Subject: Robotic lawn mower for next season's range

We sell garden machines to a large DIY chain under its own label. The chain now wants a battery robotic lawn mower, complete with charging dock and power supply, for lawns of up to 1,500 m². We plan 15,000 sets a year.

Buyers will not bury a boundary wire, and they want straight lanes. The whole lawn must be cut every two days, mowing no more than ten hours a day. The box will promise 2.5 hours on a charge and an average draw of 35 W while mowing. Gardens have banks of up to 40%, usually wet in the morning. Cutting height must be set from the phone, at least from 25 to 50 mm.

The mower goes into winter storage on a shelf, so it may measure at most 620 x 460 x 290 mm and weigh at most 10 kg. The dock must fit on a patch of 900 x 650 mm. It plugs into a 230 V CEE 7 socket, and only low voltage may run across the lawn.

Both parts live outdoors from March to November. Owners hose the mower down, so it needs IPX5. It has to pass EN 50636-2-107, including what happens when somebody lifts it or it runs into something. Assume it will sometimes drop off a kerb.

The chain reopens the price every year and expects about 3% off each time. We need the complete set at no more than €450 ex works in the first year, with room to go lower. How and where the parts are made is up to you.

The designer's answer:

**What a wet 40% bank and a kerb ask for**

I size at the brief's 10 kg.

- Climbing: 98 N x 0.37 = 36 N, plus about 9 N of rolling resistance, makes 45 N. On two wheels of 105 mm radius that is 2.4 N·m each.
- Kerb: three times the weight on one wheel, 300 N.
- Energy: 35 W x 2.5 h = 88 Wh. Seven 2.5 Ah cells in series hold 63 Wh, too little. Two in parallel give 14 x 3.6 V x 2.5 Ah = 126 Wh, with room for ageing.
- Area: a 180 mm cut at 0.38 m/s with 15% overlap covers about 210 m² an hour. 1,500 m² takes about 7 h of mowing and two recharges of roughly 3 h, so 13 h of the 20 allowed.

**Where the disc, wheels and battery go**

| Choice | Alternative | Why it loses |
|---|---|---|
| One disc with a 180 mm cut | Two side by side | Within 460 mm they leave 50 mm from blade tips to skirt; one leaves about 110 mm |
| Two casters, 200 mm apart | One in the middle | At the same distance ahead, its swing overlaps the blade guard by 10 mm; the pair clears it by 19 mm |
| Four swinging blades | Fixed steel bar, 180 x 30 x 2 mm | The bar stores about 10 J at 2,850 rpm; one 2.5 g blade about 0.6 J |
| Cutting motor on a vertical slide | Motor on a 150 mm swing arm | 20 mm of travel tilts the disc 7.7°, which is 12 mm at the blade tips |
| Satellite reference in the dock | Separate mast | A second housing, lead and installation, against the €450 |

The drive wheels are at the rear, the disc is 150 mm ahead of the axle and the caster swivels are 305 mm ahead. The cells stand upright in a well 50 mm below the chassis floor. On the floor itself, with the main board and the same room for its leads above them, they would lift the mower from 259 to 309 mm, over the limit.

**A dry box under a floating body**

A single shell would have to be bumper and watertight housing at once. I separate them. Lower and upper chassis close on a 3.5 mm silicone cord, squeezed 0.9 mm in its groove by fourteen screws. Two of them stand between the rear corners, 100 mm apart, as at the front. Without them the rear edge would span 242 mm. A flange's sag grows with the fourth power of the gap, so it would open about 34 times as far. The body floats above on four 15 mm rubber buffers. Two magnets in it move over Hall sensors at a collision.

Each caster stem slides 10 mm in its bushes. When the nose is lifted the casters drop and take their magnets away from two more sensors. Lift, stop button or open lid clears a latch that shorts the cutter and wheel windings without help from the controller.

**Wheel drives**

Each wheel has a 32 mm planetary gearmotor, 169:1, rated 4.5 N·m with a 6.5 N·m peak, against 2.4 N·m needed. If one wheel must do all the work, it needs 4.8 N·m, which only the peak covers.

On a 7 mm gearbox shaft, the kerb load at even 30 mm overhang gives 9 N·m and 267 MPa, and the gearbox's own bearings would carry it. So a separate 12 mm shaft runs in two 6001 bearings, 17.6 mm apart, with the tyre's middle 18 mm outside the outer one:

- outer bearing: 300 x 35.6 / 17.6 = 607 N, against a static rating of about 2.4 kN
- shaft: 5,400 N·mm / 170 mm³ = 32 MPa, against 190 MPa at yield

The gearbox gives torque only, through a 6 mm hexagon. Left and right drives are the same build turned half round, which halves the number of tools.

**Cutting and its height**

A 60 W motor drives the disc directly: 0.2 N·m x 298 rad/s = 60 W. No belt to buy or replace helps the price. The blade tips run at 27 m/s.

The motor's cup slides on two 8 mm rods, moved by an M8 x 1.25 screw. Its lead angle of 3.2° is below the friction angle, about 6° at a coefficient of 0.1, so it holds height unpowered. A 90 rpm gearmotor through 18:30 teeth moves it 1.1 mm/s, or 36 s for the full 40 mm. It is rated for 100 N of lift; the carriage weighs about 10 N. An EPDM bellows closes the gap between cup and chassis.

**Finding the dock's contacts**

The tower stands at the end of the plate and its head overhangs the mower's nose, which saves length on the patch. A 35 mm wide arm enters the nose window. The funnel behind it is 70 mm wide at its mouth, so it accepts about 17 mm of error to either side. Two brass contacts then lift two stainless leaves. The supply delivers 30 V at 2 A, so 5 Ah takes 2.5 h plus the taper. A full pack has 29.4 V, so the charge switch must stop there; how is still to be worked out.

**Materials and processes at 15,000 a year**

A €40,000 mould, as an assumption, spread over three years' 45,000 sets is €0.90 a set. That justifies moulds with slides for all large parts.

| Pieces | Material | Process | What it asks of the shape |
|---|---|---|---|
| Chassis halves, battery cover, clamp ring | PP-GF30 | Injection moulding | Draft, 3 mm walls; slides for motor pads and charging seats |
| Body, guard, drive wheels, dock plate, tower, hood | PP | Injection moulding | One open side for the core, thin ribs |
| Cover, surround, console, lid, stop button | ASA | Injection moulding | Upright edges where moulds part |
| Motor cup, bridge, disc, caster forks | PA6-GF30 | Injection moulding | Cup and fork bores reamed |
| Tyres | TPE | Moulded over the wheel | A step in the rim |
| Flange housings | Aluminium A380 | Die casting | Bore and clip groove turned in one chucking |
| Wheel shafts | Stainless 303 | Turning | Ground bearing and seal seats |
| Wheel hubs | Stainless | Sintering | Both hexagons pressed |
| Stems, axles, height screw | Stainless 304 | Cold heading | Grooves rolled |
| Blades | Stainless 420 | Stamping | Hardened, both long edges ground |
| Bellows; stop seal and chassis cord | EPDM; silicone | Rubber moulding | The bellows' folds must strip off the core |

Motors, bearings, lip seals, cells, aerials, power supply and plug are bought. Casters turn in plastic bushes, not ball bearings, because of the price. One washer plate serves both wheels and the disc, and one cell holder serves both ends of the pack.

**Leads**

The cutter's lead hangs in a loop for its 40 mm of travel. Leads from the nose lie in forks on the floor, clear of the carriage. Battery and roof leads have spare loops, so either part comes away far enough to unplug it.

**Assembly and service**

1. Charging leaves, casters and wheel drives go into the lower chassis.
2. Carriage, screw and bridge go in from above; bellows, guard and disc from below.
3. Boards and seal follow, then the roof with its finished console.
4. Battery, wheels and body go on last; four nuts from below hold the body.

The owner changes blades with one screw each. The battery comes out from below after eight screws.

**Check against the brief**

| Target | Verdict |
|---|---|
| 1,500 m² in two days | Met by calculation: about 13 h of 20 |
| No boundary wire, straight lanes | To be tested under trees and beside walls |
| 2.5 h on a charge | 126 Wh / 35 W = 3.6 h; to be tested with 35 W |
| 35 W average | To be tested in long grass |
| 40% bank | Torque met with both wheels gripping, 2.4 of 4.5 N·m; grip on wet grass to be tested: it takes 45 N / 91 N = 0.5 at best, often more than such grass gives, so deeper lugs or more weight on the drive wheels must be worked out |
| 25 to 50 mm, set by phone | Range met: 20 to 60 mm, motor-driven; the modem is in, but the phone's app isn't shown |
| 620 x 460 x 290 mm | Met: about 557 x 413 x 259 mm |
| 10 kg | Met by estimate: 8.5 kg |
| Dock on 900 x 650 mm | Met: about 796 x 561 mm |
| 230 V socket, low voltage on the lawn | Met: 30 V after the inline supply, which must stay near the socket |
| IPX5 | To be tested with a hose |
| Outdoors, March to November | Not shown: UV-stable grades of PP must be chosen and weathered |
| EN 50636-2-107 | Not met at a lift by the tail; the rest, with the guard's depth, to be tested |
| Kerb drop | Shaft and bearings met at 300 N upward; a caster's stem bears 300 N x 25 mm / 49.3 mm³ = 152 MPa of 190 MPa, without the notch at its collar; stems, housings, screws and mouldings to be tested |
| 15,000 a year | Processes chosen for it |
| €450, 3% less each year | Not costed, so parts and tools must be priced before release; served by the shared parts, direct drive, plain bushes and reference in the dock |

Weak spots that stay open; the model still lacks the tail's lift sensing:

- The wheels have no brake. Shorted windings only slow the mower on a 40% bank, and it creeps unless the gearing's friction withstands 1.9 N·m at each wheel. That has to be measured; if it falls short, the gearmotors need a brake.
- A lift at the tail leaves both casters loaded, so the lift sensors do not notice it. Before release the tail needs lift sensing of its own that clears the latch, tested for false stops on rough lawn. The drive wheels don't drop as the casters do, so what a sensor can measure there has to be worked out.
- The guard's edge lies 3 mm below the blades and 0.6 mm below their screw heads, which leaves 17 mm above the lawn at the lowest cut. An edge 4 mm above the blades would leave protection from the side to the skirt's distance alone. Whether 3 mm is the right depth has to be tested before release, as a deeper edge flattens grass and may raise the draw.
- The widest gap between the chassis joint's screws is 146 mm, beside each wheel drive. That is where I expect the first leak, if there is one. Before release the joint must withstand the hose.
- The reference aerial is only 250 mm above the ground, so the dock needs open sky. The chain must be asked whether its buyers have that; if not, the aerial needs a mast.

design.py (build123d, millimetres) builds the pieces and their assembly, and ends with product, the parts list, where each made piece names the folder of its shop programs. Its other words: bodies: what moves as one, the first standing still; joins: how the copies of a body hold; joints: a tree, each at 0 in the pose drawn; stops: copies that meet at the end of a range; couples: gears, screws, belts and cables; followers: pushed along until they touch; rolls: how it runs on the floor; springs: their two ends; cables: drawn only; order: each copy with the way it comes from, and how far; show: about six seconds of the product at work; along: threaded on before the wire is fixed; beside: lies by the product; yearly: how many are made in a year; spec: the ratings, loads, sizes and flows of such a product; drives: what moves each axis; tools: tool points with their payload. Part 1 of 4:

FILE: design.py
"""The origin is on the floor under the middle of the drive axle; the nose points to -y."""

from functools import cache
from itertools import accumulate
from math import acos, atan2, cos, degrees, hypot, pi, radians, sin, sqrt, tan

from build123d import *
from build123d.topology.shape_core import SkipClean


DRAFT = 1.0
WALL = 3.0  # chassis and dock mouldings
THIN = 2.4  # small mouldings
RIB = 1.8
GASKET_T, GASKET_GAP = 2, 1.3  # closed-cell foam, free and squeezed; each joint closes on hard lands
# Thread-forming screws: (pilot hole, clearance hole, boss)
SMALL, MEDIUM, LARGE = (2.3, 3.2, 6.2), (2.8, 4.0, 7.4), (3.4, 4.6, 8.6)
BOARD_T, BOARD_R = 1.6, 2
MAGNET_D, MAGNET_H, GLUE_GAP = 8, 3, 0.1
BEARING_GRIP = 0.006  # k5 on a shaft
TAG_T, TAG_EYE = 0.3, 10.5  # solder tag M3: thickness, and from the screw to the wire
# A current passes the chassis wall on a shoulder screw, with an O-ring on its plain shoulder
STUD, STUD_RING, STUD_RECESS, STUD_GRIP = (7, 3, 4, 4, 7), (4, 1.5), (6.4, 2.2), 4.7  # head, its height, shoulder, its length, length of the M3 thread

# ---- Body, cover and surround
COVER_WALL, COVER_GAP, BODY_WALL, CUP_FLOOR = 3.5, 0.5, 3.2, 2.4
COVER_LAND, SURROUND_LAND = 2, 1.5  # upright edges, on which the moulds part
# The hull, from the nose round the left side to the tail. Each row is one section from the waist up to the oval:
# (waist point, oval point, lean from upright at the waist, slope at the oval, fullness)
HULL = [
    ((0, -420, 161), (0, -302, 215), 48, 17, 0.7),
    ((72, -419, 160), (42, -299, 215), 46, 17, 0.7),
    ((139, -409, 152), (80, -290, 217), 38, 15, 0.7),
    ((180, -374, 130), (108, -271, 221), 23, 13, 0.68),
    ((194, -326, 113), (123, -243, 224), 10, 12, 0.7),
    ((194, -270, 107), (131, -208, 229), 5, 11, 0.76),
    ((189, -190, 107), (133, -160, 236), 3, 8, 0.88),
    ((184, -100, 107), (131, -98, 243), 3, 6, 0.95),
    ((177, 12, 108), (124, 0, 250), 2, 5, 1),
    ((165, 83, 108), (109, 53, 253), 2, 5, 1),
    ((134, 116, 108), (81, 74, 255), 2, 5, 1),
    ((71, 126, 108), (41, 84, 257), 2, 5, 1),
    ((0, 128, 108), (0, 86, 258), 2, 5, 1),
]
# The bumper band at the same sections: (shoulder out from the waist, shoulder height, band out from the waist, crease height)
BUMPER = [(2, 149, 4.5, 80), (2, 148, 4.5, 80), (2.5, 139, 5, 79), (3.5, 117, 5.5, 77), (6, 100, 7.5, 75), (8, 91, 9, 74),
          (10, 89, 10.6, 73), (9, 89, 9.6, 73), (-3, 89, -3, 73), (-5, 89, -6, 73), (-5, 89, -6, 73), (-5, 89, -6, 73), (-5, 89, -6, 73)]
SKIRT_STEP, HULL_FOOT = 2.5, 20
COVER_EDGE = [(-300, 95), (-294, 119), (-283, 149), (-247, 179), (-183, 203), (-91, 226), (0, 240), (63, 244), (150, 243)]  # (y, z)
SKIRT_EDGE = [(-445, 55), (-330, 45), (-100, 39), (90, 72), (160, 72)]  # (y, z)
NOSE_NOTCH = (96, 82, 50, 57)  # in the skirt's edge: half width at its foot and at its top, and their heights
TAIL_PLAN = [(0, -215), (110, -210), (190, -180), (208, -110), (204, 0), (193, 63), (174, 101), (135, 123), (70, 131), (0, 132)]  # on the floor
TAIL_DRAFT = 2
ARCH = [(156, -150, 237, 138), (178, -138, 233, 129), (197, -124, 226, 118), (214, -108, 213, 102)]  # (x, front, top, radius)
ARCH_CREST_R = 7
ARCH_EDGE = [(-107, 105), (-93, 161), (-55, 201), (0, 214), (45, 209), (85, 203), (160, 203)]  # (y, z)
ARCH_INNER_X = 146
OPENING = [(0, -268, 205), (30, -266, 205), (55, -256, 206), (71, -238, 208), (80, -216, 211), (85, -190, 213), (88, -150, 218),
           (89, -98, 223), (86, 0, 230), (74, 38, 233), (55, 51, 235), (28, 57, 236), (0, 58, 237)]
SURROUND_RIM, DECK_LEDGE = 14, 12.5
WINDOW_TOP_W, WINDOW_LOW_W, WINDOW_Z, WINDOW_H, WINDOW_R = 108, 92, 120, 45, 15
SOCKET_Y, SOCKET_PARTING, SOCKET_BACK = -420, -408, -403
WINDOW_FLARE = [(SOCKET_Y - 14, 10), (SOCKET_Y + 10, -5)]  # (y, growth of the outline)
# Screw cups of the body, left side: (x, y, height of the seat)
COVER_SCREWS = [(66, -388, 162), (150, -270, 187), (147, -130, 216), (139, 0, 230), (58, 101, 236)]
SURROUND_SCREWS = [(125.5, -205, 215), (119.5, -10, 235)]
POSTS, POST_Z = [(141, -225), (136, 50)], 172  # rubber buffers that carry the body
BUFFER_D, BUFFER_H, BUFFER_PLATE, BUFFER_STUD = 15, 15, 1.5, 10
# Each of the body's magnets stands beside its sensor's axis, where a bump changes the field most
LIFT_MAGNET, BUMP_SENSOR, LIFT_MAGNET_Z, POT_MAGNET = (50, -313), (50, -320), 183, (16, 5)

# ---- Chassis
RIM_Z, FLOOR_Z, WELL_Z, WELL_FRONT = 150, 112, 62, -38
CHASSIS_HALF, CHASSIS_FRONT, CHASSIS_REAR, CHASSIS_R = 123, -350, 98, 35
FLANGE_OUT, FLANGE_T = 5.7, 4.6
CORD_D, CORD_OUT, GROOVE_W, GROOVE_DEPTH = 3.5, 1.5, 4.4, 2.6
LUG_OUT, LUG_YS, LUG_END_X, LUG_H, UPPER_LUG_H = 11.5, (-245, -145, -50), 50, 16, 7
FLOOR_RIB_X, FLOOR_RIB_YS, FLOOR_RIB_H = 68, (-215, -270), 10
DOME_IN, ROOF_Z, ROOF_TILT, ROOF_KNEE, ROOF_NOSE_Z = 1.8, 212, 5, -275, 165.5
ROOF_HOLE, ROOF_HOLE_D = (0, -50), 30  # takes the wires straight from the keypad's plug, a JST PH of 13 poles
VENT, VENT_Z, VENT_PITCH, VENT_D, MEMBRANE = (-100, 40), 220, 28, 8, (15, 0.3)
RAIN_PINS, RAIN_Z, RAIN_TRAY = [(5.5, 48), (-5.5, 48)], 217, (10.5, 5, 2, 0.6)  # tray: half length, half width, depth, height of its drain's sill
CHARGE_STUDS, CHARGE_Z, CHARGE_SEAT_Y, CHARGE_SHELF, CHARGE_FENCE_Z = (10, -10), 140, CHASSIS_FRONT - 1, (38.5, -399), 127
FUNNEL, FUNNEL_T, FUNNEL_FOOT = [(35, -397), (20, -378), (20, CHASSIS_FRONT + 2)], 2.8, 106  # inner face of the wall that steers the dock's arm
CHARGE_LEAD_D, FRONT_LEAD_D, LEAD_FORK_X, LEAD_FORK_YS, LEAD_FORK_ZS = 3, 4, 104, (-215, -100), (126, 138)
# Bent strips: width, thickness, inner radius, the flats' lengths, the bends' angles, the holes as (from the first end, aside, diameter)
CHARGE_STRIP = (14, 0.38, 2, (9.2, 33.5, 27, 6), (90, -150, -60), [(4.5, 0, 4.2)])
DOCK_STRIP = (13, 0.61, 2, (11.5, 2.3, 9, 6), (65, 25, 25), [(5, 0, SMALL[1])])
AERIAL_BRACKET = (70, 0.76, 1.5, (84, 72), (90,), [(6, 22, SMALL[1]), (6, -22, SMALL[1])])

# ---- Boards: (width, length, holes)
MAIN_BOARD, MAIN_AT, MAIN_Z = (190, 104, [(-85, -44), (0, -44), (85, -44), (-60, 45), (60, 45)]), (0, -8), 158
MAIN_PLUGS = {"left wheel": (84, 8), "right wheel": (-84, 8), "cutter": (-62, -44), "height motor": (62, -44), "home": (34, -44), "front": (87, -24),
              "charge": (-80, 36), "battery": (38, 44), "keypad": (8, -33), "rain": (0, 46), "satellite": (-14, -30), "modem": (24, -24)}
HALL_BOARD = (34, 20, [(-13, 0), (13, 0)])
FRONT_BOARD, FRONT_AT, FRONT_PLUG = (216, 28, [(-68, 7), (68, 7)]), (0, -312), (30, 9.9)
KEY_PLUG = (0, -50)
KEY_BOARD, KEY_AT, KEY_Z = (60, 140, [(x, y) for y in (-62, -31, 62) for x in (-25, 25)]), (0, -46), 9.2
DOCK_PLUGS = {"supply": (0, -14), "contacts": (0, 14), "satellite": (-46, -16), "modem": (30, 2)}
DOCK_BOARD, DOCK_BOARD_Z, DOCK_AERIAL_X = (110, 76, [(x, y) for y in (-32, 32) for x in (-49, 30)]), 72, 46

# ---- Wheel drives, along the axle from the housing's inner end
AXLE_Z, DRIVE_X = 105, 126
PAD_BORE, PAD_D, PAD_LAND, FLANGE_SCREW_R = 49, 55, 7.4, 31
HOUSING_FLANGE, HOUSING_FLANGE_T, HOUSING_L, HOUSING_RECESS = 9, 4, 43, (33, 3)
WHEEL_BEARING, WHEEL_BEARING_ZS = (12, 17.1, 28, 8), (7.4, 25)  # 6001: bore, inner ring, outside, width
SEAL_D, SEAL_W, SEAL_Z, SEAL_LIP_D = 22, 7, 34, 16
CIRCLIP_GROOVE = (29.4, 1.3)  # DIN 472, 28
MOTOR_PLATE_D, MOTOR_PLATE_T, MOTOR_PLATE_SCREW_R, MOTOR_PLATE_TAP = 48, 1.9, 20, 7
GEARBOX_D, GEARBOX_L, GEARBOX_BOSS, GEARBOX_SCREW_R, GEARBOX_HEX, WHEEL_MOTOR_L = 32, 41, 16, 13, 6, 44
SHAFT_START, SHAFT_COLLAR, SHAFT_HEX, SHAFT_SOCKET, SHAFT_TAP = 2, 15, 10, 12, 12
HUB_Z, HUB_T, HUB_HEX, HUB_SCREW_R = 45, 12, 30, 11
WASHER_PLATE_D, WASHER_PLATE_T = 32, 1.52

# ---- Drive wheels, along the axle from their inner face
WHEEL_X, WHEEL_R, WHEEL_W, RIM_R, WHEEL_TURN = 154, 105, 38, 98.5, -10
WEB_Z, DISH_R, WHEEL_RIBS = 29, 74.5, 12
TREAD_R, LUGS = 101, 22
CAP_R, CAP_Z, CAP_GRIP, CAP_GRIP_Z, HOOK_ANGLE, HOOK_BARB, HOOK_RAMP = 72, 38.5, [(-38, -22), (62, -31), (62, 31), (-38, 22)], 49, 9, 0.8, 0.55
CAP_PANEL = (11.5, 0.5)  # sunk in the grip: in from its foot, depth

# ---- Casters
CASTERS, TRAIL, CASTER_R, CASTER_W = [(100, -305), (-100, -305)], 25, 40, 26
CASTER_DROP, STEM_MAGNET = 10, (5, 3)  # a caster falls so far when the mower is lifted, and takes its magnet from under the sensor
CASTER_BUSH, CASTER_BUSH_ZS = (8, 10, 6.5, 15, 1), (102, 138)  # bore, outside, length in the seat, flange, its thickness; the tower's two ends
CASTER_SEAT, CRUSH_RIBS, CASTER_TOWER = 10.25, (6, 1, 9.85), 17  # ribs: count, thickness, diameter over their crests
FORK_GAP, FORK_LEG, FORK_TOP, FORK_BOSS, STEM_HOLE = 28, 4, 89, (79, 98), 7.94
STEM_D, STEM_FOOT, STEM_COLLAR, STEM_GROOVE = 7.95, 82, 12, (7.6, 0.9)  # groove for DIN 471, 8
STEM_GROOVE_Z = CASTER_BUSH_ZS[1] + CASTER_BUSH[4] + CASTER_DROP
STEM_TOP = STEM_GROOVE_Z + 4
AXLE_D, AXLE_HEAD, AXLE_L, AXLE_GROOVE = 6, (10, 2), 39.5, (5, 36.2, 0.75)  # groove for DIN 6799, 5

# ---- Cutting unit, about the disc's axis, set to cut at 40
CUTTER_Y, CUT_Z, CUT_TRAVEL = -150, 40, 20
BLADES, BLADE_PIVOT_R, BLADE_L, BLADE_W, BLADE_T, BLADE_TIP, BLADE_HOLE, BLADE_BEVEL = 4, 68, 35, 18, 0.61, 21.5, 6, 15
BLADE_SCREW = (9, 2.4, 5.7, 1.8, 7)  # head, its height, shoulder, its height, length of the M4 thread
DISC_R, DISC_Z = 76, CUT_Z + BLADE_SCREW[3]
DISC_HUB = (31, 6, 16.5, 19, 12, 2.8)  # flange, its height, boss, whole height, spigot, its height
SET_SCREW_Z = 12
CUP_D, CUP_Z, CUP_TOP, CUP_WALL, GUARD_SCREW_R = 70, 68, 160, 2.6, 28.5
MOTOR_RING, MOTOR_RING_GROOVE = (41, 1.5), (40.6, 44.6, 1.15)  # O-ring: bore, cord; its groove: inside, outside, depth
CUT_MOTOR_D, CUT_MOTOR_L, CUT_MOTOR_BOSS, CUT_MOTOR_SCREW_R, CUT_SHAFT_D, CUT_SHAFT_TAP = 48, 62, 22, 17, 8, 10
CUT_SHAFT_L = CUP_Z + CUP_WALL - DISC_Z
GUARD_R, GUARD_HOLE_R, GUARD_FOOT = 100, 23, 37
BELLOWS_RS, BELLOWS_FOLDS, CLAMP_RING_RS, CLAMP_SCREW_R = (37.2, 45.2), 3, (49, 62), 55
BELLOWS_FLANGE, BEAD, BEAD_RS, BELLOWS_LAND = 1.3, (1.4, 0.45), (33, 50.7), 6  # bead: width, and the height that is squeezed away
RODS, ROD_D, ROD_L, SLEEVE_L, SLEEVE_HOLE = [(36, 34), (-36, 34)], 8, 70, 18, 8.2
LEAD_SCREW, LEAD, LEAD_SEAT_Z, LEAD_TOP, LEAD_FOOT_D, LEAD_NECK_D, LEAD_FLAT = (0, 47), 1.25, 120, 196, 5, 6, 5
LEAD_ROOT, LEAD_BLANK, M4_BLANK = 6.4, 7.2, 3.55  # threads are rolled on these blanks
NUT_D, NUT_L, NUT_FLANGE, NUT_HOLE = 12, 12, (14, 2), 11.93
MODULE, PINION_TEETH, GEAR_TEETH, GEAR_Z, GEAR_W, BACKLASH = 1, 18, 30, 185.5, 6, 0.16
GEAR_FLANGE = (35, 6.3, 7.7)  # diameter, underside, top
HEIGHT_MOTOR = (0, LEAD_SCREW[1] + MODULE * (PINION_TEETH + GEAR_TEETH) / 2)
HEIGHT_MOTOR_SCREW_R = 8.5
BRIDGE_Z, BRIDGE_LEGS, BRIDGE_FOOT_Z = CUP_TOP + CUT_TRAVEL, [(27, 74), (-27, 74)], 124
LEAD_THREAD = (LEAD_SEAT_Z, BRIDGE_Z - 0.2)  # from journal to journal, so that the nut runs on and reaches both stops
HOME_SENSOR, HOME_Z = (36, 53), 190.5
PINION_FENCE = (14, 62, 86, 199)  # keeps leads from the gears: half width, front, rear, top

# ---- Battery: seven pairs of 18650 cells, upright
BATTERY_Y, CELL_D, CELL_L, CELL_PITCH, CELL_COLUMNS = 52, 18.4, 65, 19.8, 7
CELL_BUTTON, POLE_RING = (6.6, 1.2), (7.6, 18.2)  # diameter and height; hole and outside
HOLDER_H, HOLDER_LIP, HOLDER_FOOT, HOLDER_WALL = 10, 1.2, 6.4, 1.5
BATTERY_GAP = 1.4  # the broadest gasket is squeezed less, so that its cover stays flat
BATTERY_COVER_Z, BATTERY_PAD, BATTERY_LAND = WELL_Z - BATTERY_GAP, 9, 6.8
CELL_Z = BATTERY_COVER_Z + HOLDER_FOOT + 0.6
POCKET_HALF, POCKET_TOP = (70.7, 21.2), 147
BATTERY_COVER, BATTERY_SCREWS = (87, 37), [(i * x, j * y) for x, y in ((80, 16), (27, 30.5)) for i in (1, -1) for j in (1, -1)]
PACK_PLUG, PACK_PLUG_HOLE = (58, 8.2), 19
STRIP_W, STRIP_T = 28, 0.3
BMS_BOARD, TAP_Y = (134, 28, [(-1.5 * CELL_PITCH, 0), (1.5 * CELL_PITCH, 0)]), 7

# ---- Console, lid and stop button, square to the chassis roof. Plans are left halves of (x, y, radius)
CONSOLE_PLAN, CONSOLE_TOP, CONSOLE_FLANGE = [(55, -234, 42), (63.5, -160, 300), (56, 31, 18)], 24, 2
CONSOLE_SCREWS = [(side * x, y) for x, y in ((38, -212), (50, -150), (35, -4)) for side in (1, -1)]
LID_SEAM, LID_END_LEAN = -57, 0.03
LID_PLAN, LID_END, LID_FOOT, LID_TOP, LID_WALL = [(59, -247, 48), (69, -160, 300), (61.5, 30, 12)], -10, 21, 35.4, 2.2
HINGE, HINGE_PIN_D, HINGE_PIN_L, HINGE_GAP, CHEEK_FOOT, LID_OPENS = (-241, 13), 3, 60, 52.6, 8, 95.5
LID_RIBS = [(27.3, 8), (29.5, 48)]  # fan out from each cheek of the hinge: x at the cheek and at the far end
# Torsion spring on the hinge pin: wire, mean radius, pitch, whole turns, lean of the console's leg, its length, the lid's leg, degrees from free to shut
LID_SPRING, SPRING_SLOT = (1.2, 2.8, 1.3, 14, 30, 9.3, 15, 120), 12
LID_MAGNET, MAGNET_SUNK, REED_ASIDE = (22, -19), 0.2, 8  # each reed switch lies beside its magnet's axis
SAFETY_KEY, KEY_SOCKET, KEY_GRIP = (-21, -22), (13.8, 16.4), (13, 2.6, 32.6)  # socket: diameter, floor; grip: width, thickness, top
STOP_PLAN, STOP_TOP, STOP_FACET = [(62.5, -9.3, 3), (56, 37, 12)], [(-9.3, 35.4), (2, 41), (33, 40.4), (38, 35)], (32, 45)  # side facets: lower edge, slope
STOP_PIVOT, STOP_SWING, STOP_PIN_L, STOP_ARM, STOP_TOE = (-22, 8), 7, 12, (50, 53.2), -36
STOP_BAY, STOP_LUGS, STOP_RIB_X = (43, -39, 3.7), [(46.5, 49.7), (53.5, 56)], 24  # bay: inner wall, front, floor
STOP_SPRINGS, STOP_SPRING = [(48.5, 11), (-48.5, 11)], (8, 0.7, 29, 39)  # outside, wire, fitted, free
TONGUE, LATCH_BITE, LATCH_PLAY = (6, -23, 27.5, 30.7), 1.6, 0.2  # the button's tongue: half width, tip, underside, top
STOP_SWITCH, PUSHROD, PUSHROD_D = (0, 8), (0, 7), 3.4
STOP_DOME, STOP_COLLAR, BOOT_TOP = (18.5, 6.6, 25.6), (16, 12.8, 30.5), 35  # room over the lever: length, half width, height; outside, bore, top
LEVER_HINGE, LEVER_L, LEVER_SLOPE, LEVER_PRESSED, LEVER_END = (-8.6, 10.5), 16, 12.5, 11.6, 7.2  # from the middle of the switch's foot
KEYS, LAMPS, KEYPAD = [(x, y) for y in (-92, -62) for x in (-22, 0, 22)], [(-22, -44), (0, -44), (22, -44)], (40, -110, -36, 0.125)
ANTENNA, GROUND_PLANE_D, GROUND_PLANE_T, GROUND_PLANE_Z, GROUND_SCREW_R = (0, -186), 70, 0.61, 11, 30
MODEM_AERIAL = (0, -135)

# ---- Dock, from the middle of its back; the mower drives in from +y
DOCK_AT, DOCK_TURN = (527, -389), 3.4
PLATE_PLAN, PLATE_H, PLATE_EDGE, PLATE_BEVEL = [(125, -17, 300), (263, 26, 38), (281, 560, 1500), (276, 745, 80), (120, 778, 500)], 16, 4, 15
RAMP_END, RAMP_R, RAMP_W, RAMP_STEPS = 778, 1100, 62, 4
PEG_HOLES, PEG_D, PEG_CUP = [*[(side * x, y) for x, y in [(218, 52), (238, 336), (238, 623)] for side in (1, -1)], (0, 685)], 10, 22
PLATE_RIB_XS, PLATE_RIB_YS = (-195, -135, -65, 0, 65, 135, 195), range(165, 720, 70)
DIMPLE_PITCH, DIMPLE_W, DIMPLE_DEPTH, DIMPLE_FIELD = 14, 5.5, 0.9, (212, 88, 650)
SEAM = [(59.5, 5), (124, 5), (126, 2.5), (141, 6), (142, 9.5), (212, 25.5), (214, 22.5), (229, 26), (230, 29.5), (300, 35)]
SEAM_GAP, EDGE_SCREWS, PLINTH_Z = 0.8, [(105, 17), (185, 32)], 32
TRAY_PLAN, TRAY_Z = [(116, 80.5, 4), (83, 137, 14)], 28
TOWER_BACK, TOWER_FRONT, TOWER_HALF, TOWER_TOP, TOWER_LEAN = 62, 80, 121.5, 281, 2.3
TOWER_CHIN, TOWER_TIP = 185, (33.5, 216, 245, 263)  # tip: half width at the foot, y, underside, top
TOWER_SCREWS, TOWER_PEGS, TOWER_PEG = [(x, 75) for x in (-92, -45, 45, 92)], [(30, 69), (-30, 69)], (6, 5)
TOWER_STAY, STAY_HALF, STAY_TOP = (65, 36), 6, 120  # the screw in the foot between two gussets
LEAD_D, CORD_GRIP_Y, CORD_GRIP_PITCH = 7, 13, 16
LAP, LAP_DEPTHS = 4, (1.5, 2.85)
HOOD_BACK, HOOD_SHOULDER, HOOD_TAPER, HOOD_SCREW, HOOD_RECESS = -17, (2, 258), 5, (25, 44), 17
CANOPY, BRACKET_Z = (75, 148, 158, 42), 164  # a roof over the board: half width, eaves, ridge, rear edge
CABLE_SLOTS, SLOT_TOP = [(0, 9), (59.5, 4), (-59.5, 4)], 46
ARM_Z, ARM_ROOT, ARM_WALL, ARM_SCREW_X, CONTACT_X, CONTACT_LEAD_X = 127.5, 69, 2, 40, 8.5, 3.6
ARM = [(0, 62, 15.6), (66, 59, 14.2), (96, 36, 13.6), (124, 35, 13)]  # (from its root, width, height)
SUPPLY, SUPPLY_AT, SUPPLY_TURN = (130, 48, 37), (351, -461), -8.5
SUPPLY_LABEL, SUPPLY_NOTCH, SUPPLY_FOOT = (84, 34), 10, 3
PLUG_AT, PLUG_TURN, COUPLER_AT, COUPLER_TURN, COUPLER_L, COUPLER_D = (397, -560), 60, (419, -763), 107.5, 72, 14

# ======== Shapes that many pieces share


def paired(spots):
    """Each spot on the left, and its twin on the right."""
    return [(side * x, *rest) for x, *rest in spots for side in (1, -1)]


def polar(radius, count, start=0, about=(0, 0)):
    return [(about[0] + radius * cos(radians(start + 360 * k / count)), about[1] + radius * sin(radians(start + 360 * k / count))) for k in range(count)]


def post(d, root, tip, at=(0, 0), draft=DRAFT):
    """A round boss or cored hole along z, d across at its root and drafted toward its tip."""
    height = abs(tip - root)
    plane = Plane((*at[:2], root), x_dir=(1, 0, 0), z_dir=(0, 0, tip - root))
    return Solid.make_cone(d / 2, d / 2 - height * tan(radians(draft)), height, plane) if draft else Solid.make_cylinder(d / 2, height, plane)


def pin(d, root, tip, at=(0, 0)):
    return post(d, root, tip, at, 0)


def pilot(size, mouth, floor, at=(0, 0)):
    """The cored hole that a thread-forming screw cuts into."""
    return post(size[0], mouth, floor, at, 0.55)


def outline(corners, radius=0):
    """A flat face through corners, each rounded to radius or to its own third number."""
    with BuildSketch() as sketch:
        with BuildLine():
            Polyline(*[corner[:2] for corner in corners], close=True)
        make_face()
        for x, y, r in [(*corner, radius)[:3] for corner in corners]:
            if r:
                fillet(sketch.vertices().sort_by_distance((x, y, 0))[0], r)
    return sketch.face()


def both_sides(half, out=0):
    """A flat face from the (x, y, radius) corners of its left half, grown by out."""
    face = outline([*half, *[(-x, y, r) for x, y, r in reversed(half)]])
    return Face(face.outer_wire().offset_2d(out)) if out else face


def hexagon(flats):
    return outline(polar(flats / sqrt(3), 6))


def oblong(x0, x1, y0, y1, radius=0):
    return outline([(x0, y0), (x1, y0), (x1, y1), (x0, y1)], radius)


def drafted(face, root, tip, draft=DRAFT):
    """A flat face at height root, drawn toward tip with draft; a negative draft widens it."""
    height = abs(tip - root)
    if draft < 0:
        face, root, tip = Face(face.outer_wire().offset_2d(-height * tan(radians(draft)), Kind.INTERSECTION)), tip, root
    face = face if face.normal_at().Z > 0 else -face
    solid = Solid.extrude_taper(face, (0, 0, height), abs(draft)) if draft else Solid.extrude(face, (0, 0, height))
    return (solid if tip > root else solid.mirror(Plane.XY)).moved(Pos(0, 0, root))


def rib(start, end, thick, root, tip):
    """A straight rib from start to end, thick at its root."""
    length, angle = hypot(end[0] - start[0], end[1] - start[1]), degrees(atan2(end[1] - start[1], end[0] - start[0]))
    return drafted(oblong(0, length, -thick / 2, thick / 2), root, tip, 0.6).moved(Location((*start[:2], 0), (0, 0, angle)))


def turned(profile):
    """A solid of revolution about z from (radius, z) corners."""
    return Solid.revolve(Plane.XZ * outline(profile), 360, Axis.Z)


def across(face, x0, x1):
    """A face drawn in (y, z), extruded along x."""
    return Solid.extrude(Plane.YZ.offset(x0) * face, (x1 - x0, 0, 0))


def lengthwise(face, y0, y1, draft=0):
    """A face drawn in (x, z), drawn from y0 toward y1."""
    return drafted(face, -y0, -y1, draft).moved(Plane.XZ.location)


def rod(d, root, tip, draft=0):
    """A round boss or hole between any two points."""
    way = Vector(tip) - Vector(root)
    return post(d, 0, way.length, draft=draft).moved(Plane(root, z_dir=way).location)


def shifted(spots, by):
    return [(x + by[0], y + by[1]) for x, y in spots]


def bent_strip(width, thick, radius, flats, angles, holes):
    """A strip along x from its first end, its first flat on z = 0, bent up (+) and down (-), with screw holes in that flat."""
    at, heading, below, above = Vector(0, thick / 2), 0, [], []
    side = lambda: Vector(0, thick / 2).rotate(Axis.Z, heading)
    for flat, angle in zip(flats, [*angles, 0]):
        ahead = at + Vector(flat, 0).rotate(Axis.Z, heading)
        below.append(Edge.make_line(at - side(), ahead - side()))
        above.append(Edge.make_line(at + side(), ahead + side()))
        if angle:
            centre = ahead + side().normalized() * (radius + thick / 2) * (1 if angle > 0 else -1)
            swing = lambda point, part: centre + (point - centre).rotate(Axis.Z, angle * part)
            for edges, point in ((below, ahead - side()), (above, ahead + side())):
                edges.append(Edge.make_three_point_arc(point, swing(point, 0.5), swing(point, 1)))
            at, heading = swing(ahead, 1), heading + angle
    ends = [Edge.make_line(below[0] @ 0, above[0] @ 0), Edge.make_line(below[-1] @ 1, above[-1] @ 1)]
    with BuildPart() as strip:
        add(lengthwise(Face(Wire.combine(below + above + ends)[0]), -width / 2, width / 2))
        add([pin(d, -1, thick + 0.5, (x, y)) for x, y, d in holes], mode=Mode.SUBTRACT)
    return strip.part


def bare_board(width, length, holes):
    with BuildPart() as board:
        with BuildSketch():
            RectangleRounded(width, length, BOARD_R)
            with Locations(holes):
                Circle(SMALL[1] / 2, mode=Mode.SUBTRACT)
        extrude(amount=BOARD_T)
    return board.part


def closed(half):
    """The points of a left half, continued round the right side."""
    return [Vector(p) for p in half] + [Vector(-Vector(p).X, Vector(p).Y, Vector(p).Z) for p in half[-2:0:-1]]


def spacing(ring):
    return [0, *accumulate((b - a).length for a, b in zip(ring, ring[1:] + ring[:1]))]


def loop(ring, knots, from_tail=True):
    """A closed spline through a ring; its seam lies at the tail, or at the ring's first point, and is square to the middle."""
    start = len(ring) // 2 * from_tail
    steps = [b - a for a, b in zip(knots, knots[1:])]
    square = Vector((ring[start + 1] - ring[start]).X / steps[start], 0, 0)
    return Wire([Edge.make_spline(ring[start:] + ring[:start + 1], [square, square], parameters=[0, *accumulate(steps[start:] + steps[:start])], scale=False)])


def tangents(ring):
    """The direction of a closed curve at each of its points."""
    steps = [b - a for a, b in zip(ring, ring[1:] + ring[:1])]
    return [(before.normalized() * after.length + after.normalized() * before.length).normalized() for before, after in zip(steps[-1:] + steps, steps)]


def widened(ring, by, z=None):
    """A ring moved outward in plan; by and z are one number, or one for each point of a half."""
    spread = lambda v: [*v, *v[-2:0:-1]] if isinstance(v, (list, tuple)) else [v] * len(ring)
    moved = [p + Vector(t.Y, -t.X, 0).normalized() * out for p, t, out in zip(ring, tangents(ring), spread(by))]
    return moved if z is None else [Vector(p.X, p.Y, h) for p, h in zip(moved, spread(z))]


def lowered(ring, by):
    return [p - Vector(0, 0, by) for p in ring]


def inset(rings, wall):
    """The rings of the surface that lies one wall inside that through rings."""
    result = []
    for i, ring in enumerate(rings):
        spans = [(rings[k], rings[k + 1]) for k in (i - 1, i) if 0 <= k < len(rings) - 1]
        row = []
        for j, (p, t) in enumerate(zip(ring, tangents(ring))):
            normals = [(high[j] - low[j]).cross(t).normalized() for low, high in spans]
            row.append(p + (normals[0] + normals[-1]) * (wall / (1 + normals[0].dot(normals[-1]))))
        result.append(row)
    return result


def skin(patches, knots, capped=True, from_tail=True):
    """A solid bounded by lofts: each patch is a list of rings, and starts where the one before ends."""
    faces = [face for rings in patches for face in Shell.make_loft([loop(r, knots, from_tail) for r in rings], len(rings) == 2).faces()]
    if capped:
        faces += [Face(loop(ring, knots, from_tail)) for ring in (patches[0][0], patches[-1][-1])]
    return Solid(Shell(faces)).fix()


def ruled(rings):
    return [[a, b] for a, b in zip(rings, rings[1:])]


# ======== Body, cover and surround


@cache
def hull_rings(count=17):
    """The cover's outer surface, as rings from the waist up to the oval."""
    sections = []
    for waist, oval, lean, slope, full in HULL:
        waist, oval = Vector(waist), Vector(oval)
        inward = Vector(oval.X - waist.X, oval.Y - waist.Y, 0)
        rise = (oval.Z - waist.Z - tan(radians(slope)) * inward.length) / (1 - tan(radians(lean)) * tan(radians(slope)))
        knuckle = waist + inward.normalized() * rise * tan(radians(lean)) + Vector(0, 0, rise)
        low, high = waist + (knuckle - waist) * full, oval + (knuckle - oval) * full
        sections.append([waist * (1 - t) ** 3 + low * (3 * t * (1 - t) ** 2) + high * (3 * t * t * (1 - t)) + oval * t**3 for t in (k / (count - 1) for k in range(count))])
    return [closed(half) for half in zip(*sections)]


@cache
def hull_knots():
    return spacing([(a + b) / 2 for a, b in zip(hull_rings()[0], hull_rings()[-1])])


def past_oval(oval, by):
    """The ring that carries a surface on inward from its oval, at its slope there."""
    return widened(oval, -by, [p.Z + by * tan(radians(row[3])) for p, row in zip(oval, HULL)])


def bumper_rings():
    """From below the skirt's edge up to the bumper's shoulder."""
    waist = hull_rings()[0]
    shoulder, shoulder_z, band, crease_z = zip(*BUMPER)
    return [
        widened(waist, [b + SKIRT_STEP + 1.4 for b in band], HULL_FOOT),
        widened(waist, [b + SKIRT_STEP for b in band], [z - 3 for z in crease_z]),
        widened(waist, band, crease_z),
        widened(waist, shoulder, shoulder_z),
    ]


def deck_rings(depth=0.0):
    """Bumper band, flanks and deck of the body, depth under their outer surface."""
    rings = inset(bumper_rings() + inset(hull_rings(), COVER_WALL + COVER_GAP), depth)
    return [widened(rings[0], 0, HULL_FOOT), *rings[1:]]


def hull(depth=0.0):
    rings = deck_rings(depth)
    ledge = past_oval(rings[-1], DECK_LEDGE + 6 - depth)
    return skin([*ruled(rings[:5]), rings[4:], *ruled([rings[-1], ledge, widened(ledge, -12, 280 - 4 * depth)])], hull_knots())


def tail(depth=0.0):
    """Both wheel arches and the tail between them, depth under their outer surface."""
    plan = closed([(x, y, 0) for x, y in TAIL_PLAN])
    lean = tan(radians(TAIL_DRAFT))
    walls = skin([[widened(plan, -depth - z * lean, z) for z in (HULL_FOOT, 260)]], spacing(plan), from_tail=False)
    profiles = []
    for (x, front, top, radius), flare in zip(ARCH, (0, 0.35, 0.6, 0.7)):
        front, top, radius, x = front + depth * (1 - flare**2) ** 0.5, top - depth * (1 - flare**2 / 2) ** 0.5, radius - depth, x - depth * flare
        with BuildLine(Plane.YZ.offset(x)) as profile:
            FilletPolyline((front - (top - radius) * lean, 0), (front + radius * lean, top), (170, top), radius=radius)
            Polyline((170, top), (170, 0), (front - (top - radius) * lean, 0))
        profiles.append(profile.wire())
    flank = Solid.make_loft(profiles)
    with BuildPart() as arches:
        add([flank, flank.mirror(Plane.YZ), Solid.extrude(Face(profiles[0]), (-2 * ARCH[0][0], 0, 0))])
        add(walls, mode=Mode.INTERSECT)
        if not depth:
            crest = [e for e in arches.edges() if e.center().Z > 60 and (e @ 0.5).Y > -135 and walls.faces().sort_by(SortBy.AREA)[-1].distance_to(e @ 0.5) < 0.01 and e.length > 1]
            fillet(crest, ARCH_CREST_R)
    return arches.solid()


def hollowed(outer, room):
    """The wall between two solids that stand on the same flat foot."""
    outside, inside = outer.faces().sort_by(Axis.Z), room.faces().sort_by(Axis.Z)
    return Solid(Shell([*outside[1:], *inside[1:], Face(outside[0].outer_wire(), [inside[0].outer_wire()])])).fix()


def under_skirt(lift=0.0):
    """All that lies under the body's lower edge, and in its wheel openings."""
    edge = [(y, z + lift) for y, z in SKIRT_EDGE]
    below = across(outline([*edge, (edge[-1][0], -20), (edge[0][0], -20)]), -260, 260)
    wide, narrow, foot, top = NOSE_NOTCH
    below += lengthwise(outline([(-wide, foot + lift), (wide, foot + lift), (narrow, top + lift), (-narrow, top + lift)]), edge[0][0], SOCKET_BACK)
    arch = [(y - lift * (y < -50), z + lift * (z > 150)) for y, z in ARCH_EDGE]
    foot = (arch[0][0] - 4, -10)
    with BuildSketch() as side:
        with BuildLine():
            Spline(*arch, tangents=[(0.035, 1), (1, 0)])
            Polyline(arch[-1], (arch[-1][0], -10), foot, arch[0])
        make_face()
    inner = ARCH_INNER_X - lift
    wedge = Solid.extrude(Plane.XZ.offset(200) * outline([(inner, -15), (250, -15), (250, 230), (inner + 7, 230)]), (0, 400, 0))
    opening = across(side.face(), 100, 240) & wedge
    return [below, opening.solid(), opening.solid().mirror(Plane.YZ)]


def window_face(grow=0.0):
    """The nose window in (x, z)."""
    top, low, half = WINDOW_TOP_W / 2 + grow, WINDOW_LOW_W / 2 + grow, WINDOW_H / 2 + grow
    return outline([(-low, WINDOW_Z - half), (low, WINDOW_Z - half), (top, WINDOW_Z + half), (-top, WINDOW_Z + half)], WINDOW_R + grow)


def window(*steps):
    """A solid along y through the window's outline: steps are (y, grow)."""
    return Solid.make_loft([(Plane.XZ.offset(-y) * window_face(grow)).outer_wire() for y, grow in steps], True)


def body_cups():
    """(spot, height of the seat, inside diameter at the seat, hole) of each cup in the body's deck."""
    return ([((x, y), z, MEDIUM[2] + 1, MEDIUM[1]) for x, y, z in paired(COVER_SCREWS)]
            + [((x, y), z, SMALL[2] + 1, SMALL[1]) for x, y, z in paired(SURROUND_SCREWS)]
            + [(at, z + CUP_FLOOR, d, 4.5) for spots, z, d in ((POSTS, POST_Z + BUFFER_H, 12.4), ([LIFT_MAGNET], LIFT_MAGNET_Z + POT_MAGNET[1], 10)) for at in paired(spots)])


def deck_opening():
    ledge = past_oval(deck_rings()[-1], DECK_LEDGE)
    return skin([[widened(ledge, -0.7, 190), widened(ledge, 1, 300)]], hull_knots())


@cache
def make_body():
    """Grey body: bumper band, flanks, wheel arches, and the deck that the cover lies on."""
    with BuildPart() as room:
        add([hull(BODY_WALL), tail(BODY_WALL)])
        add([post(d + 4, z - CUP_FLOOR, 290, at, -DRAFT) for at, z, d, _ in body_cups()], mode=Mode.SUBTRACT)
    with BuildPart() as outside:
        add([hull(), tail()])
        add([post(d, z, 295, at, -DRAFT) for at, z, d, _ in body_cups()], mode=Mode.SUBTRACT)
    with BuildPart() as body:
        add(hollowed(outside.part, room.part))
        add([post(hole, z - 3, z + 1, at, -DRAFT) for at, z, _, hole in body_cups()], mode=Mode.SUBTRACT)
        add(window(*WINDOW_FLARE), mode=Mode.SUBTRACT)
        add([*under_skirt(), deck_opening()], mode=Mode.SUBTRACT)
    return body.part


def below_cover_edge(lift=0.0):
    edge = [(y - lift * (z < 170), z + lift) for y, z in COVER_EDGE]
    with BuildSketch() as side:
        with BuildLine():
            Spline(*edge)
            Polyline(edge[-1], (edge[-1][0], 60), (edge[0][0], 60), edge[0])
        make_face()
    return across(side.face(), -260, 260)


def hanging_bosses(spots, size, shell):
    """Screw bosses from their seats up into the wall of a shell, with their pilot holes."""
    bosses = []
    for x, y, z in spots:
        (under, normal), *_ = sorted(shell.find_intersection_points(Axis((x, y, 0), (0, 0, 1))), key=lambda hit: hit[0].Z)
        up = normal if normal.Z > 0 else -normal
        boss = post(size[2] - 0.4, z, under.Z + 12, (x, y), -0.6).split(Plane(under + up, z_dir=up), Keep.BOTTOM)
        bosses.append(boss - pilot(size, z, under.Z - size[0] / 2 * tan(acos(up.Z)) - 0.3, (x, y)))
    return bosses


@cache
def make_cover():
    """Yellow cover."""
    outer = hull_rings()
    inner = inset(outer, COVER_WALL)
    with BuildPart() as cover:
        add(skin([outer, [outer[-1], inner[-1]], inner[::-1], *ruled([inner[0], lowered(outer[0], COVER_LAND), outer[0]])], hull_knots(), capped=False))
        add(below_cover_edge(), mode=Mode.SUBTRACT)
        add(hanging_bosses(paired(COVER_SCREWS), MEDIUM, cover.part))
    return cover.part


def surround_rings():
    """From the seam with the cover over the rim, down the funnel to its lip."""
    oval, opening = hull_rings()[-1], closed(OPENING)
    crest = past_oval(oval, SURROUND_RIM + 2.5)
    round_off = [c + (o - c).normalized() * 2.5 for c, o in zip(crest, opening)]
    return [past_oval(oval, 0.6), past_oval(oval, SURROUND_RIM), round_off, opening, widened(opening, -0.6, [z - 6 for *_, z in OPENING])]


@cache
def make_surround():
    """Oval surround: a rim flush with the cover and a funnel down to the console's moat."""
    outer = surround_rings()
    inner = inset(outer, COVER_WALL)
    with BuildPart() as surround:
        add(skin(ruled([*outer, *inner[::-1], lowered(outer[0], SURROUND_LAND), outer[0]]), hull_knots(), capped=False))
        add(hanging_bosses(paired(SURROUND_SCREWS), SMALL, surround.part))
    return surround.part


def make_nose_socket():
    """Liner of the nose window, hung on the two front screws of the cover."""
    x, y, seat = COVER_SCREWS[0]
    top = seat - CUP_FLOOR + 0.09
    arm = outline([(42, 139), (45, 138), (x - 7, top - 2.7), (x + 6, top - 2.7), (x + 6, top), (x - 8.5, top)])
    with BuildPart() as socket:
        add(window((SOCKET_Y - 2, 3), (SOCKET_PARTING, 3.3), (SOCKET_BACK, 1)))
        ear = lengthwise(arm, SOCKET_PARTING, y + 7, 0.55) - drafted(outline([(x - 2, y - 2.2), (x + 2, y - 2.2), (x + 2.2, y + 8), (x - 2.2, y + 8)]), top - 4, top + 1, 0)
        add([ear, ear.mirror(Plane.YZ)])
        add(window((SOCKET_Y - 3, 1.3), (y + 8, -5)), mode=Mode.SUBTRACT)
        split(bisect_by=Plane((0, SOCKET_Y + 1.6, WINDOW_Z), z_dir=(0, 1, -0.036)))
    return socket.part


# ======== Chassis

CUTTER = Pos(0, CUTTER_Y)
CONSOLE = Location((0, 0, ROOF_Z), (ROOF_TILT, 0, 0))
DRIVES = [Rot(0, 0, turn) * Plane((DRIVE_X, 0, AXLE_Z), x_dir=(0, 1, 0), z_dir=(1, 0, 0)).location for turn in (0, 180)]
FLANGE_SCREWS = polar(FLANGE_SCREW_R, 3, 30)
CLAMP_SCREWS = polar(CLAMP_SCREW_R, 6)
MAIN_SCREWS = shifted(MAIN_BOARD[2], MAIN_AT)
FRONT_SCREWS = shifted(FRONT_BOARD[2], FRONT_AT)
VENT_SCREWS = shifted([(0, -VENT_PITCH / 2), (0, VENT_PITCH / 2)], VENT)


def chassis_plan(out=0.0):
    return oblong(-CHASSIS_HALF - out, CHASSIS_HALF + out, CHASSIS_FRONT - out, CHASSIS_REAR + out, CHASSIS_R + out)


def lugs(out=LUG_OUT):
    """The fourteen screw places round the rim, out from the wall."""
    slant = (CHASSIS_R + out) / sqrt(2) - CHASSIS_R
    return paired([*[(CHASSIS_HALF + out, y) for y in LUG_YS], (LUG_END_X, CHASSIS_FRONT - out), (LUG_END_X, CHASSIS_REAR + out), (CHASSIS_HALF + slant, CHASSIS_FRONT - slant), (CHASSIS_HALF + slant, CHASSIS_REAR + slant)])


def tub(depth=0.0):
    """The lower chassis as a block, depth under its outer surface."""
    floor, well, step = FLOOR_Z + depth, WELL_Z + depth, WELL_FRONT + depth
    side = [(CHASSIS_FRONT - 9, RIM_Z), (CHASSIS_FRONT - 9, floor), (step - 3, floor, 3 + depth), (step, well, 9 - depth), (CHASSIS_REAR + 9, well), (CHASSIS_REAR + 9, RIM_Z)]
    with BuildPart() as block:
        add(drafted(chassis_plan(-depth), RIM_Z, WELL_Z - 1))
        add(across(outline(side), -200, 200), mode=Mode.INTERSECT)
        fillet(block.edges().group_by(Axis.Z)[0].sort_by(Axis.Y)[-1], 5 - depth)
    return block.part


def battery_pocket(out=0.0):
    x, y = POCKET_HALF[0] + out, POCKET_HALF[1] + out
    return drafted(oblong(-x, x, BATTERY_Y - y, BATTERY_Y + y, 6 + out), POCKET_TOP + out, WELL_Z - 1 + out, -0.6)


def motor_pad():
    """Ring and screw bosses for a drive's flange, and the holes in them."""
    face, root = HOUSING_FLANGE - GASKET_GAP, CHASSIS_HALF - DRIVE_X - 2.4
    return ([post(PAD_D + 0.4, root, face), *[boss for at in FLANGE_SCREWS for boss in (post(LARGE[2], root, face, at), post(PAD_LAND, face, HOUSING_FLANGE, at))]],
            [post(PAD_BORE + 0.4, face, root - 4, draft=0.6), *[pilot(LARGE, HOUSING_FLANGE, face - 11.8, at) for at in FLANGE_SCREWS]])


def caster_bore():
    """Seats for two flanged bushes, with ribs that the bushes crush."""
    (low, high), length, seat, (count, thick, crest) = CASTER_BUSH_ZS, CASTER_BUSH[2] + 0.5, CASTER_SEAT / 2, CRUSH_RIBS
    with BuildPart() as bore:
        add(turned([(0, low), (seat, low), (seat, low + length), (4.3, low + length), (4.6, high - length), (seat, high - length), (seat, high), (0, high)]))
        add([pin(thick, z0, z1, at) for z0, z1 in ((low + 0.8, low + length), (high - length, high - 0.8)) for at in polar((crest + thick) / 2, count)], mode=Mode.SUBTRACT)
    return bore.part


def funnel_wall():
    """Hangs under the charging shelf on the left, and steers the dock's arm under the charging plates."""
    return drafted(outline([*[(x + FUNNEL_T, y) for x, y in FUNNEL], *reversed(FUNNEL)]), RIM_Z - 1, FUNNEL_FOOT, 0.6)


CHARGE_NUT_Y = CHARGE_SEAT_Y + STUD_GRIP - CHARGE_STRIP[1]
CHARGE_TAB_ZS = (CHARGE_Z - CHARGE_STRIP[5][0][0], CHARGE_Z + CHARGE_STRIP[5][0][0])


def stud_hole():
    """Down from its seat at z = 0: the O-ring's recess and the hole for the shoulder."""
    (recess, deep), r = STUD_RECESS, STUD[2] / 2 + 0.05
    return turned([(0, 0), (recess / 2, 0), (recess / 2, -deep), (r, -deep), (r, -STUD_GRIP - 0.5), (0, -STUD_GRIP - 0.5)])


def charge_seat(x, front):
    """The pocket that clocks a charging plate's tab, open forward to front, and its stud's hole."""
    half, (low, high) = CHARGE_STRIP[0] / 2 + 0.2, CHARGE_TAB_ZS
    return lengthwise(oblong(x - half, x + half, low - 1, high + 0.5), front, CHARGE_SEAT_Y) + stud_hole().moved(Location((x, CHARGE_SEAT_Y, CHARGE_Z), (90, 0, 0)))


def lead_fork(x, y, d):
    """Stands on the floor; leads are pressed into its slot."""
    low, top = LEAD_FORK_ZS
    return rib((x - 6, y), (x + 6, y), THIN, FLOOR_Z + WALL, top) - drafted(oblong(x - d / 2 + 0.1, x + d / 2 - 0.1, y - 3, y + 3), low, top + 1, -0.55)

@cache
def make_lower_chassis():
    """Sealed tub: motor pads, caster towers, seats of the cutting unit, battery pocket and charging shelf."""
    floor, cutter = FLOOR_Z + WALL, (0, CUTTER_Y)
    pads, pad_holes = ([frame * solid for frame in DRIVES for solid in group] for group in motor_pad())
    (low, high), (tab_low, tab_high) = CASTER_BUSH_ZS, CHARGE_TAB_ZS
    towers, board_screws = MAIN_SCREWS[:3] + FRONT_SCREWS, MAIN_SCREWS + FRONT_SCREWS
    battery_screws, clamp_screws = shifted(BATTERY_SCREWS, (0, BATTERY_Y)), shifted(CLAMP_SCREWS, cutter)
    rods, legs, (lead,) = (shifted(spots, cutter) for spots in (RODS, BRIDGE_LEGS, [LEAD_SCREW]))
    shelf_half, shelf_front = CHARGE_SHELF
    with BuildPart() as room:
        add(tub(WALL))
        add([battery_pocket(WALL), post(CUP_D + 9, floor, floor + 4, cutter),
             *[post(CASTER_TOWER, floor, high, at) for at in CASTERS], *[rib((x, CHASSIS_FRONT), (x, FLOOR_RIB_YS[1]), RIB, floor, floor + FLOOR_RIB_H) for x, _ in CASTERS],
             *[lead_fork(side * LEAD_FORK_X, y, d) for side, d in ((1, FRONT_LEAD_D), (-1, CHARGE_LEAD_D)) for y in LEAD_FORK_YS],
             *[lengthwise(oblong(x - 4, x + 4, tab_low - 4, tab_high), CHASSIS_FRONT + 1, CHARGE_NUT_Y) for x in CHARGE_STUDS],
             *[post(13, floor, MAIN_Z - 8, at, 2) for at in towers],
             *[post(MEDIUM[2], WELL_Z, WELL_Z + 12, at) for at in battery_screws],
             *[post(SMALL[2], floor, floor + 8, at) for at in clamp_screws],
             *[post(ROD_D + 5.5, floor, CUP_TOP - SLEEVE_L - CUT_TRAVEL, at) for at in rods],
             *[post(MEDIUM[2] + 1, floor, BRIDGE_FOOT_Z, at) for at in legs], post(10.5, floor, LEAD_SEAT_Z, lead),
             *[rib((x, CHASSIS_FRONT), (x, WELL_FRONT - 4), RIB, floor, floor + FLOOR_RIB_H) for x in (FLOOR_RIB_X, -FLOOR_RIB_X)],
             *[rib((-CHASSIS_HALF, y), (CHASSIS_HALF, y), RIB, floor, floor + FLOOR_RIB_H) for y in (*FLOOR_RIB_YS, CASTERS[0][1])]], mode=Mode.SUBTRACT)
    with BuildPart() as chassis:
        add([tub(), *pads, drafted(oblong(-shelf_half, shelf_half, shelf_front, CHASSIS_FRONT, 3), RIM_Z, RIM_Z - WALL)])
        add(drafted(chassis_plan(FLANGE_OUT), RIM_Z, RIM_Z - FLANGE_T + 0.4))
        add(drafted(chassis_plan(FLANGE_OUT - 0.3), RIM_Z - FLANGE_T + 0.4, RIM_Z - FLANGE_T, 86))
        add([post(LARGE[2], RIM_Z, RIM_Z - LUG_H, at) for at in lugs()])
        add([rib(wall, at, thick, RIM_Z, RIM_Z - deep) for wall, at in zip(lugs(-1.5), lugs()) for thick, deep in ((LARGE[2] - 2, WALL), (RIB, LUG_H - 2))])
        add([post(CASTER_TOWER, FLOOR_Z + 1, low, at) for at in CASTERS])
        add(drafted(oblong(-FUNNEL[-1][0] - 1, FUNNEL[-1][0] + 1, CHARGE_SEAT_Y - 1.5, CHASSIS_FRONT + 1), RIM_Z - 1, tab_low))
        add([rib((0, shelf_front + 6), (0, CHASSIS_FRONT + 1.5), RIB + 0.4, RIM_Z - 1, CHARGE_FENCE_Z), funnel_wall(), funnel_wall().mirror(Plane.YZ)])
        add(room.part, mode=Mode.SUBTRACT)
        add([post(SMALL[2] + 0.4, MAIN_Z - 9, MAIN_Z, at) for at in board_screws])
        groove = drafted(chassis_plan(CORD_OUT + GROOVE_W / 2), RIM_Z, RIM_Z - GROOVE_DEPTH) - drafted(chassis_plan(CORD_OUT - GROOVE_W / 2), RIM_Z, RIM_Z - 4, -DRAFT)
        ledges = [rib((x, BATTERY_Y + side * 18), (x, BATTERY_Y + side * 24), RIB, POCKET_TOP, CELL_Z + CELL_L + HOLDER_LIP)
                  for x in (3 * CELL_PITCH, -3 * CELL_PITCH) for side in (1, -1)]
        add([groove, battery_pocket().cut(*ledges), *pad_holes, post(CUP_D + 3.3, FLOOR_Z, floor + 5, cutter)], mode=Mode.SUBTRACT)
        add([caster_bore().moved(Pos(*at)) for at in CASTERS] + [charge_seat(x, CHARGE_SEAT_Y - 3) for x in CHARGE_STUDS], mode=Mode.SUBTRACT)
        add([*[pilot(LARGE, RIM_Z, RIM_Z - LUG_H + 2, at) for at in lugs()], *[pilot(MEDIUM, WELL_Z, WELL_Z + 10, at) for at in battery_screws],
             *[pilot(SMALL, FLOOR_Z, floor + 6.4, at) for at in clamp_screws], *[pilot(MEDIUM, BRIDGE_FOOT_Z, floor, at) for at in legs],
             *[pilot(SMALL, MAIN_Z, MAIN_Z - 8.6, at) for at in board_screws],
             *[post(8, FLOOR_Z, MAIN_Z - 10.6, at, 2) for at in towers], *[pin(ROD_D + 0.05, floor, RIM_Z, at) for at in rods],
             pin(LEAD_FOOT_D + 0.2, floor - 0.5, RIM_Z, lead), post(PACK_PLUG_HOLE, POCKET_TOP, RIM_Z + 1, (PACK_PLUG[0], BATTERY_Y + PACK_PLUG[1]), -DRAFT)], mode=Mode.SUBTRACT)
    return chassis.part


def make_chassis_seal():
    """Round cord, moulded as a closed ring."""
    path = chassis_plan(CORD_OUT).outer_wire()
    with BuildPart() as seal:
        with BuildSketch(Plane(path @ 0, z_dir=path % 0)):
            Circle(CORD_D / 2)
        sweep(path=path)
    return seal.part


def roof(y, depth=0.0):
    return ROOF_Z + y * tan(radians(ROOF_TILT)) - depth / cos(radians(ROOF_TILT))


def dome(depth=0.0):
    """The upper chassis as a block, depth under its outer surface."""
    front, rear = CHASSIS_FRONT, CHASSIS_REAR
    side = [(front, RIM_Z), (front, ROOF_NOSE_Z - depth), (ROOF_KNEE, roof(ROOF_KNEE, depth), 60 - depth), (rear, roof(rear, depth)), (rear, RIM_Z)]
    with BuildPart() as block:
        add(drafted(chassis_plan(-DOME_IN - depth), RIM_Z, 240))
        add(across(outline(side), -200, 200), mode=Mode.INTERSECT)
        fillet(block.edges().sort_by(Axis.Z)[-1], 7 - depth)
    return block.part


def vent_pad(depth=0.0):
    x, y = VENT
    return drafted(oblong(x - 11 + depth, x + 11 - depth, y - 21 + depth, y + 21 - depth, 8 - depth), VENT_Z - depth, VENT_Z - 14, -DRAFT)


def rain_tray(out, root, tip, draft):
    """Both rain electrodes stand in one shallow tray, where a drop joins them."""
    (long, wide, *_), y = RAIN_TRAY, RAIN_PINS[0][1]
    return drafted(oblong(-long - out, long + out, y - wide - out, y + wide + out, wide + out - 0.5), root, tip, draft)


@cache
def make_upper_chassis():
    """Lid of the sealed box, with the posts that carry the body."""
    top, (_, wide, deep, sill), rain_y = RIM_Z + WALL, RAIN_TRAY, RAIN_PINS[0][1]
    with BuildPart() as room:
        add([dome(WALL), vent_pad(WALL)])
        add([*[post(SMALL[2], VENT_Z - 11, VENT_Z, at, -DRAFT) for at in VENT_SCREWS], *[post(8.5, RAIN_Z - STUD_GRIP, VENT_Z, at, -DRAFT) for at in RAIN_PINS],
             *[rib((-CHASSIS_HALF, y), (CHASSIS_HALF, y), RIB + 0.2, roof(y), roof(y) - 13) for y in (-250, -200, 10)]], mode=Mode.SUBTRACT)
    with BuildPart() as chassis:
        add([dome(), vent_pad(), drafted(chassis_plan(FLANGE_OUT), RIM_Z, top)])
        add([post(LARGE[2] + 1.4, RIM_Z, RIM_Z + UPPER_LUG_H, at) for at in lugs()])
        add([rib(wall, at, thick, RIM_Z, z) for wall, at in zip(lugs(-DOME_IN - 1.5), lugs()) for thick, z in ((LARGE[2], top), (THIN, RIM_Z + UPPER_LUG_H - 0.4))])
        for x, y in paired(POSTS):
            inner = (x / abs(x) * (CHASSIS_HALF - DOME_IN - 1.5), y)
            add([post(BUFFER_D + 3.4, RIM_Z, POST_Z, (x, y)), rib(inner, (x, y), BUFFER_D - 1, RIM_Z, top), rib(inner, (x, y), THIN, RIM_Z, POST_Z - 2)])
        add(rain_tray(RIB, RAIN_Z - WALL, RAIN_Z + deep, DRAFT))
        add(room.part, mode=Mode.SUBTRACT)
        add(drafted(chassis_plan(-WALL - 0.25), RIM_Z, RIM_Z - 4, 2) - drafted(chassis_plan(-DOME_IN - WALL), RIM_Z, RIM_Z - 5, -DRAFT))
        screws = [(CONSOLE * Pos(x, y, -WALL / 2)).position for x, y in CONSOLE_SCREWS]
        add([*[post(LARGE[1], RIM_Z, RIM_Z + UPPER_LUG_H + 1, at, -DRAFT) for at in lugs()], *[post(4.5, POST_Z + 1, POST_Z - 4, at, -DRAFT) for at in paired(POSTS)],
             *[post(BUFFER_D - 1.6, RIM_Z, POST_Z - CUP_FLOOR, at) for at in paired(POSTS)],
             *[post(MEDIUM[1] + 0.2, p.Z - 3, p.Z + 3, (p.X, p.Y), -DRAFT) for p in screws], post(ROOF_HOLE_D, roof(ROOF_HOLE[1]) - 6, ROOF_Z, ROOF_HOLE, -DRAFT),
             *[pilot(SMALL, VENT_Z, VENT_Z - 9.4, at) for at in VENT_SCREWS],
             post(VENT_D, VENT_Z - 4, VENT_Z + 1, VENT, -DRAFT), pin(MEMBRANE[0] + 0.2, VENT_Z - 0.6, VENT_Z, VENT),
             rain_tray(0, RAIN_Z, RAIN_Z + deep + 1, -DRAFT), drafted(oblong(-1, 1, rain_y - wide - 3, rain_y - wide + 1), RAIN_Z + sill, RAIN_Z + deep + 1, -DRAFT),
             *[stud_hole().moved(Pos(*at, RAIN_Z)) for at in RAIN_PINS]], mode=Mode.SUBTRACT)
    return chassis.part


def make_vent_cap():
    """A roof over the vent's membrane, which its four ribs hold down; air passes under its rim."""
    with BuildPart() as cap:
        add(drafted(oblong(-11, 11, -20, 20, 9), 1, 4.4, 3))
        add(drafted(oblong(-9.2, 9.2, -18.2, 18.2, 7.2), 1, 2.4, 3), mode=Mode.SUBTRACT)
        ends = shifted(VENT_SCREWS, (-VENT[0], -VENT[1]))
        add([post(6.4, 2.4, 0, at) for at in ends] + [rib(inner, outer, 1.4, 2.4, MEMBRANE[1] - 0.6) for inner, outer in zip(polar(VENT_D / 2, 4, 45), polar(MEMBRANE[0] / 2 - 0.2, 4, 45))])
        add([post(SMALL[1], 0, 5, at, -DRAFT) for at in ends], mode=Mode.SUBTRACT)
    return cap.part


def make_charging_plate():
    """A hairpin leaf, its tab bolted to the chassis' front wall; a contact of the dock lifts it by 6.6 mm, with 5 N."""
    return bent_strip(*CHARGE_STRIP)


def make_main_board():
    return bare_board(*MAIN_BOARD)


def make_front_sensor_board():
    return bare_board(*FRONT_BOARD)


def make_hall_board():
    return bare_board(*HALL_BOARD)


# ======== Wheel drives

MOTOR_PLATE_SCREWS = polar(MOTOR_PLATE_SCREW_R, 3, 90)
GEARBOX_SCREWS = polar(GEARBOX_SCREW_R, 4, 45)
HUB_SCREWS = polar(HUB_SCREW_R, 3)


def flange_face(ear=6):
    """The outline of a drive's flange."""
    with BuildSketch() as flange:
        Circle(PAD_D / 2 + 1.5)
        with Locations(FLANGE_SCREWS):
            Circle(ear)
        fillet([v for v in flange.vertices() if any(5 < hypot(v.X - x, v.Y - y) < ear + 0.1 for x, y in FLANGE_SCREWS) and hypot(v.X, v.Y) < PAD_D / 2 + 1.6], 6)
        with Locations((0, PAD_D / 2 + 2.1)):
            Rectangle(20, 2, mode=Mode.SUBTRACT)  # land for the casting's gate
    return flange.face()
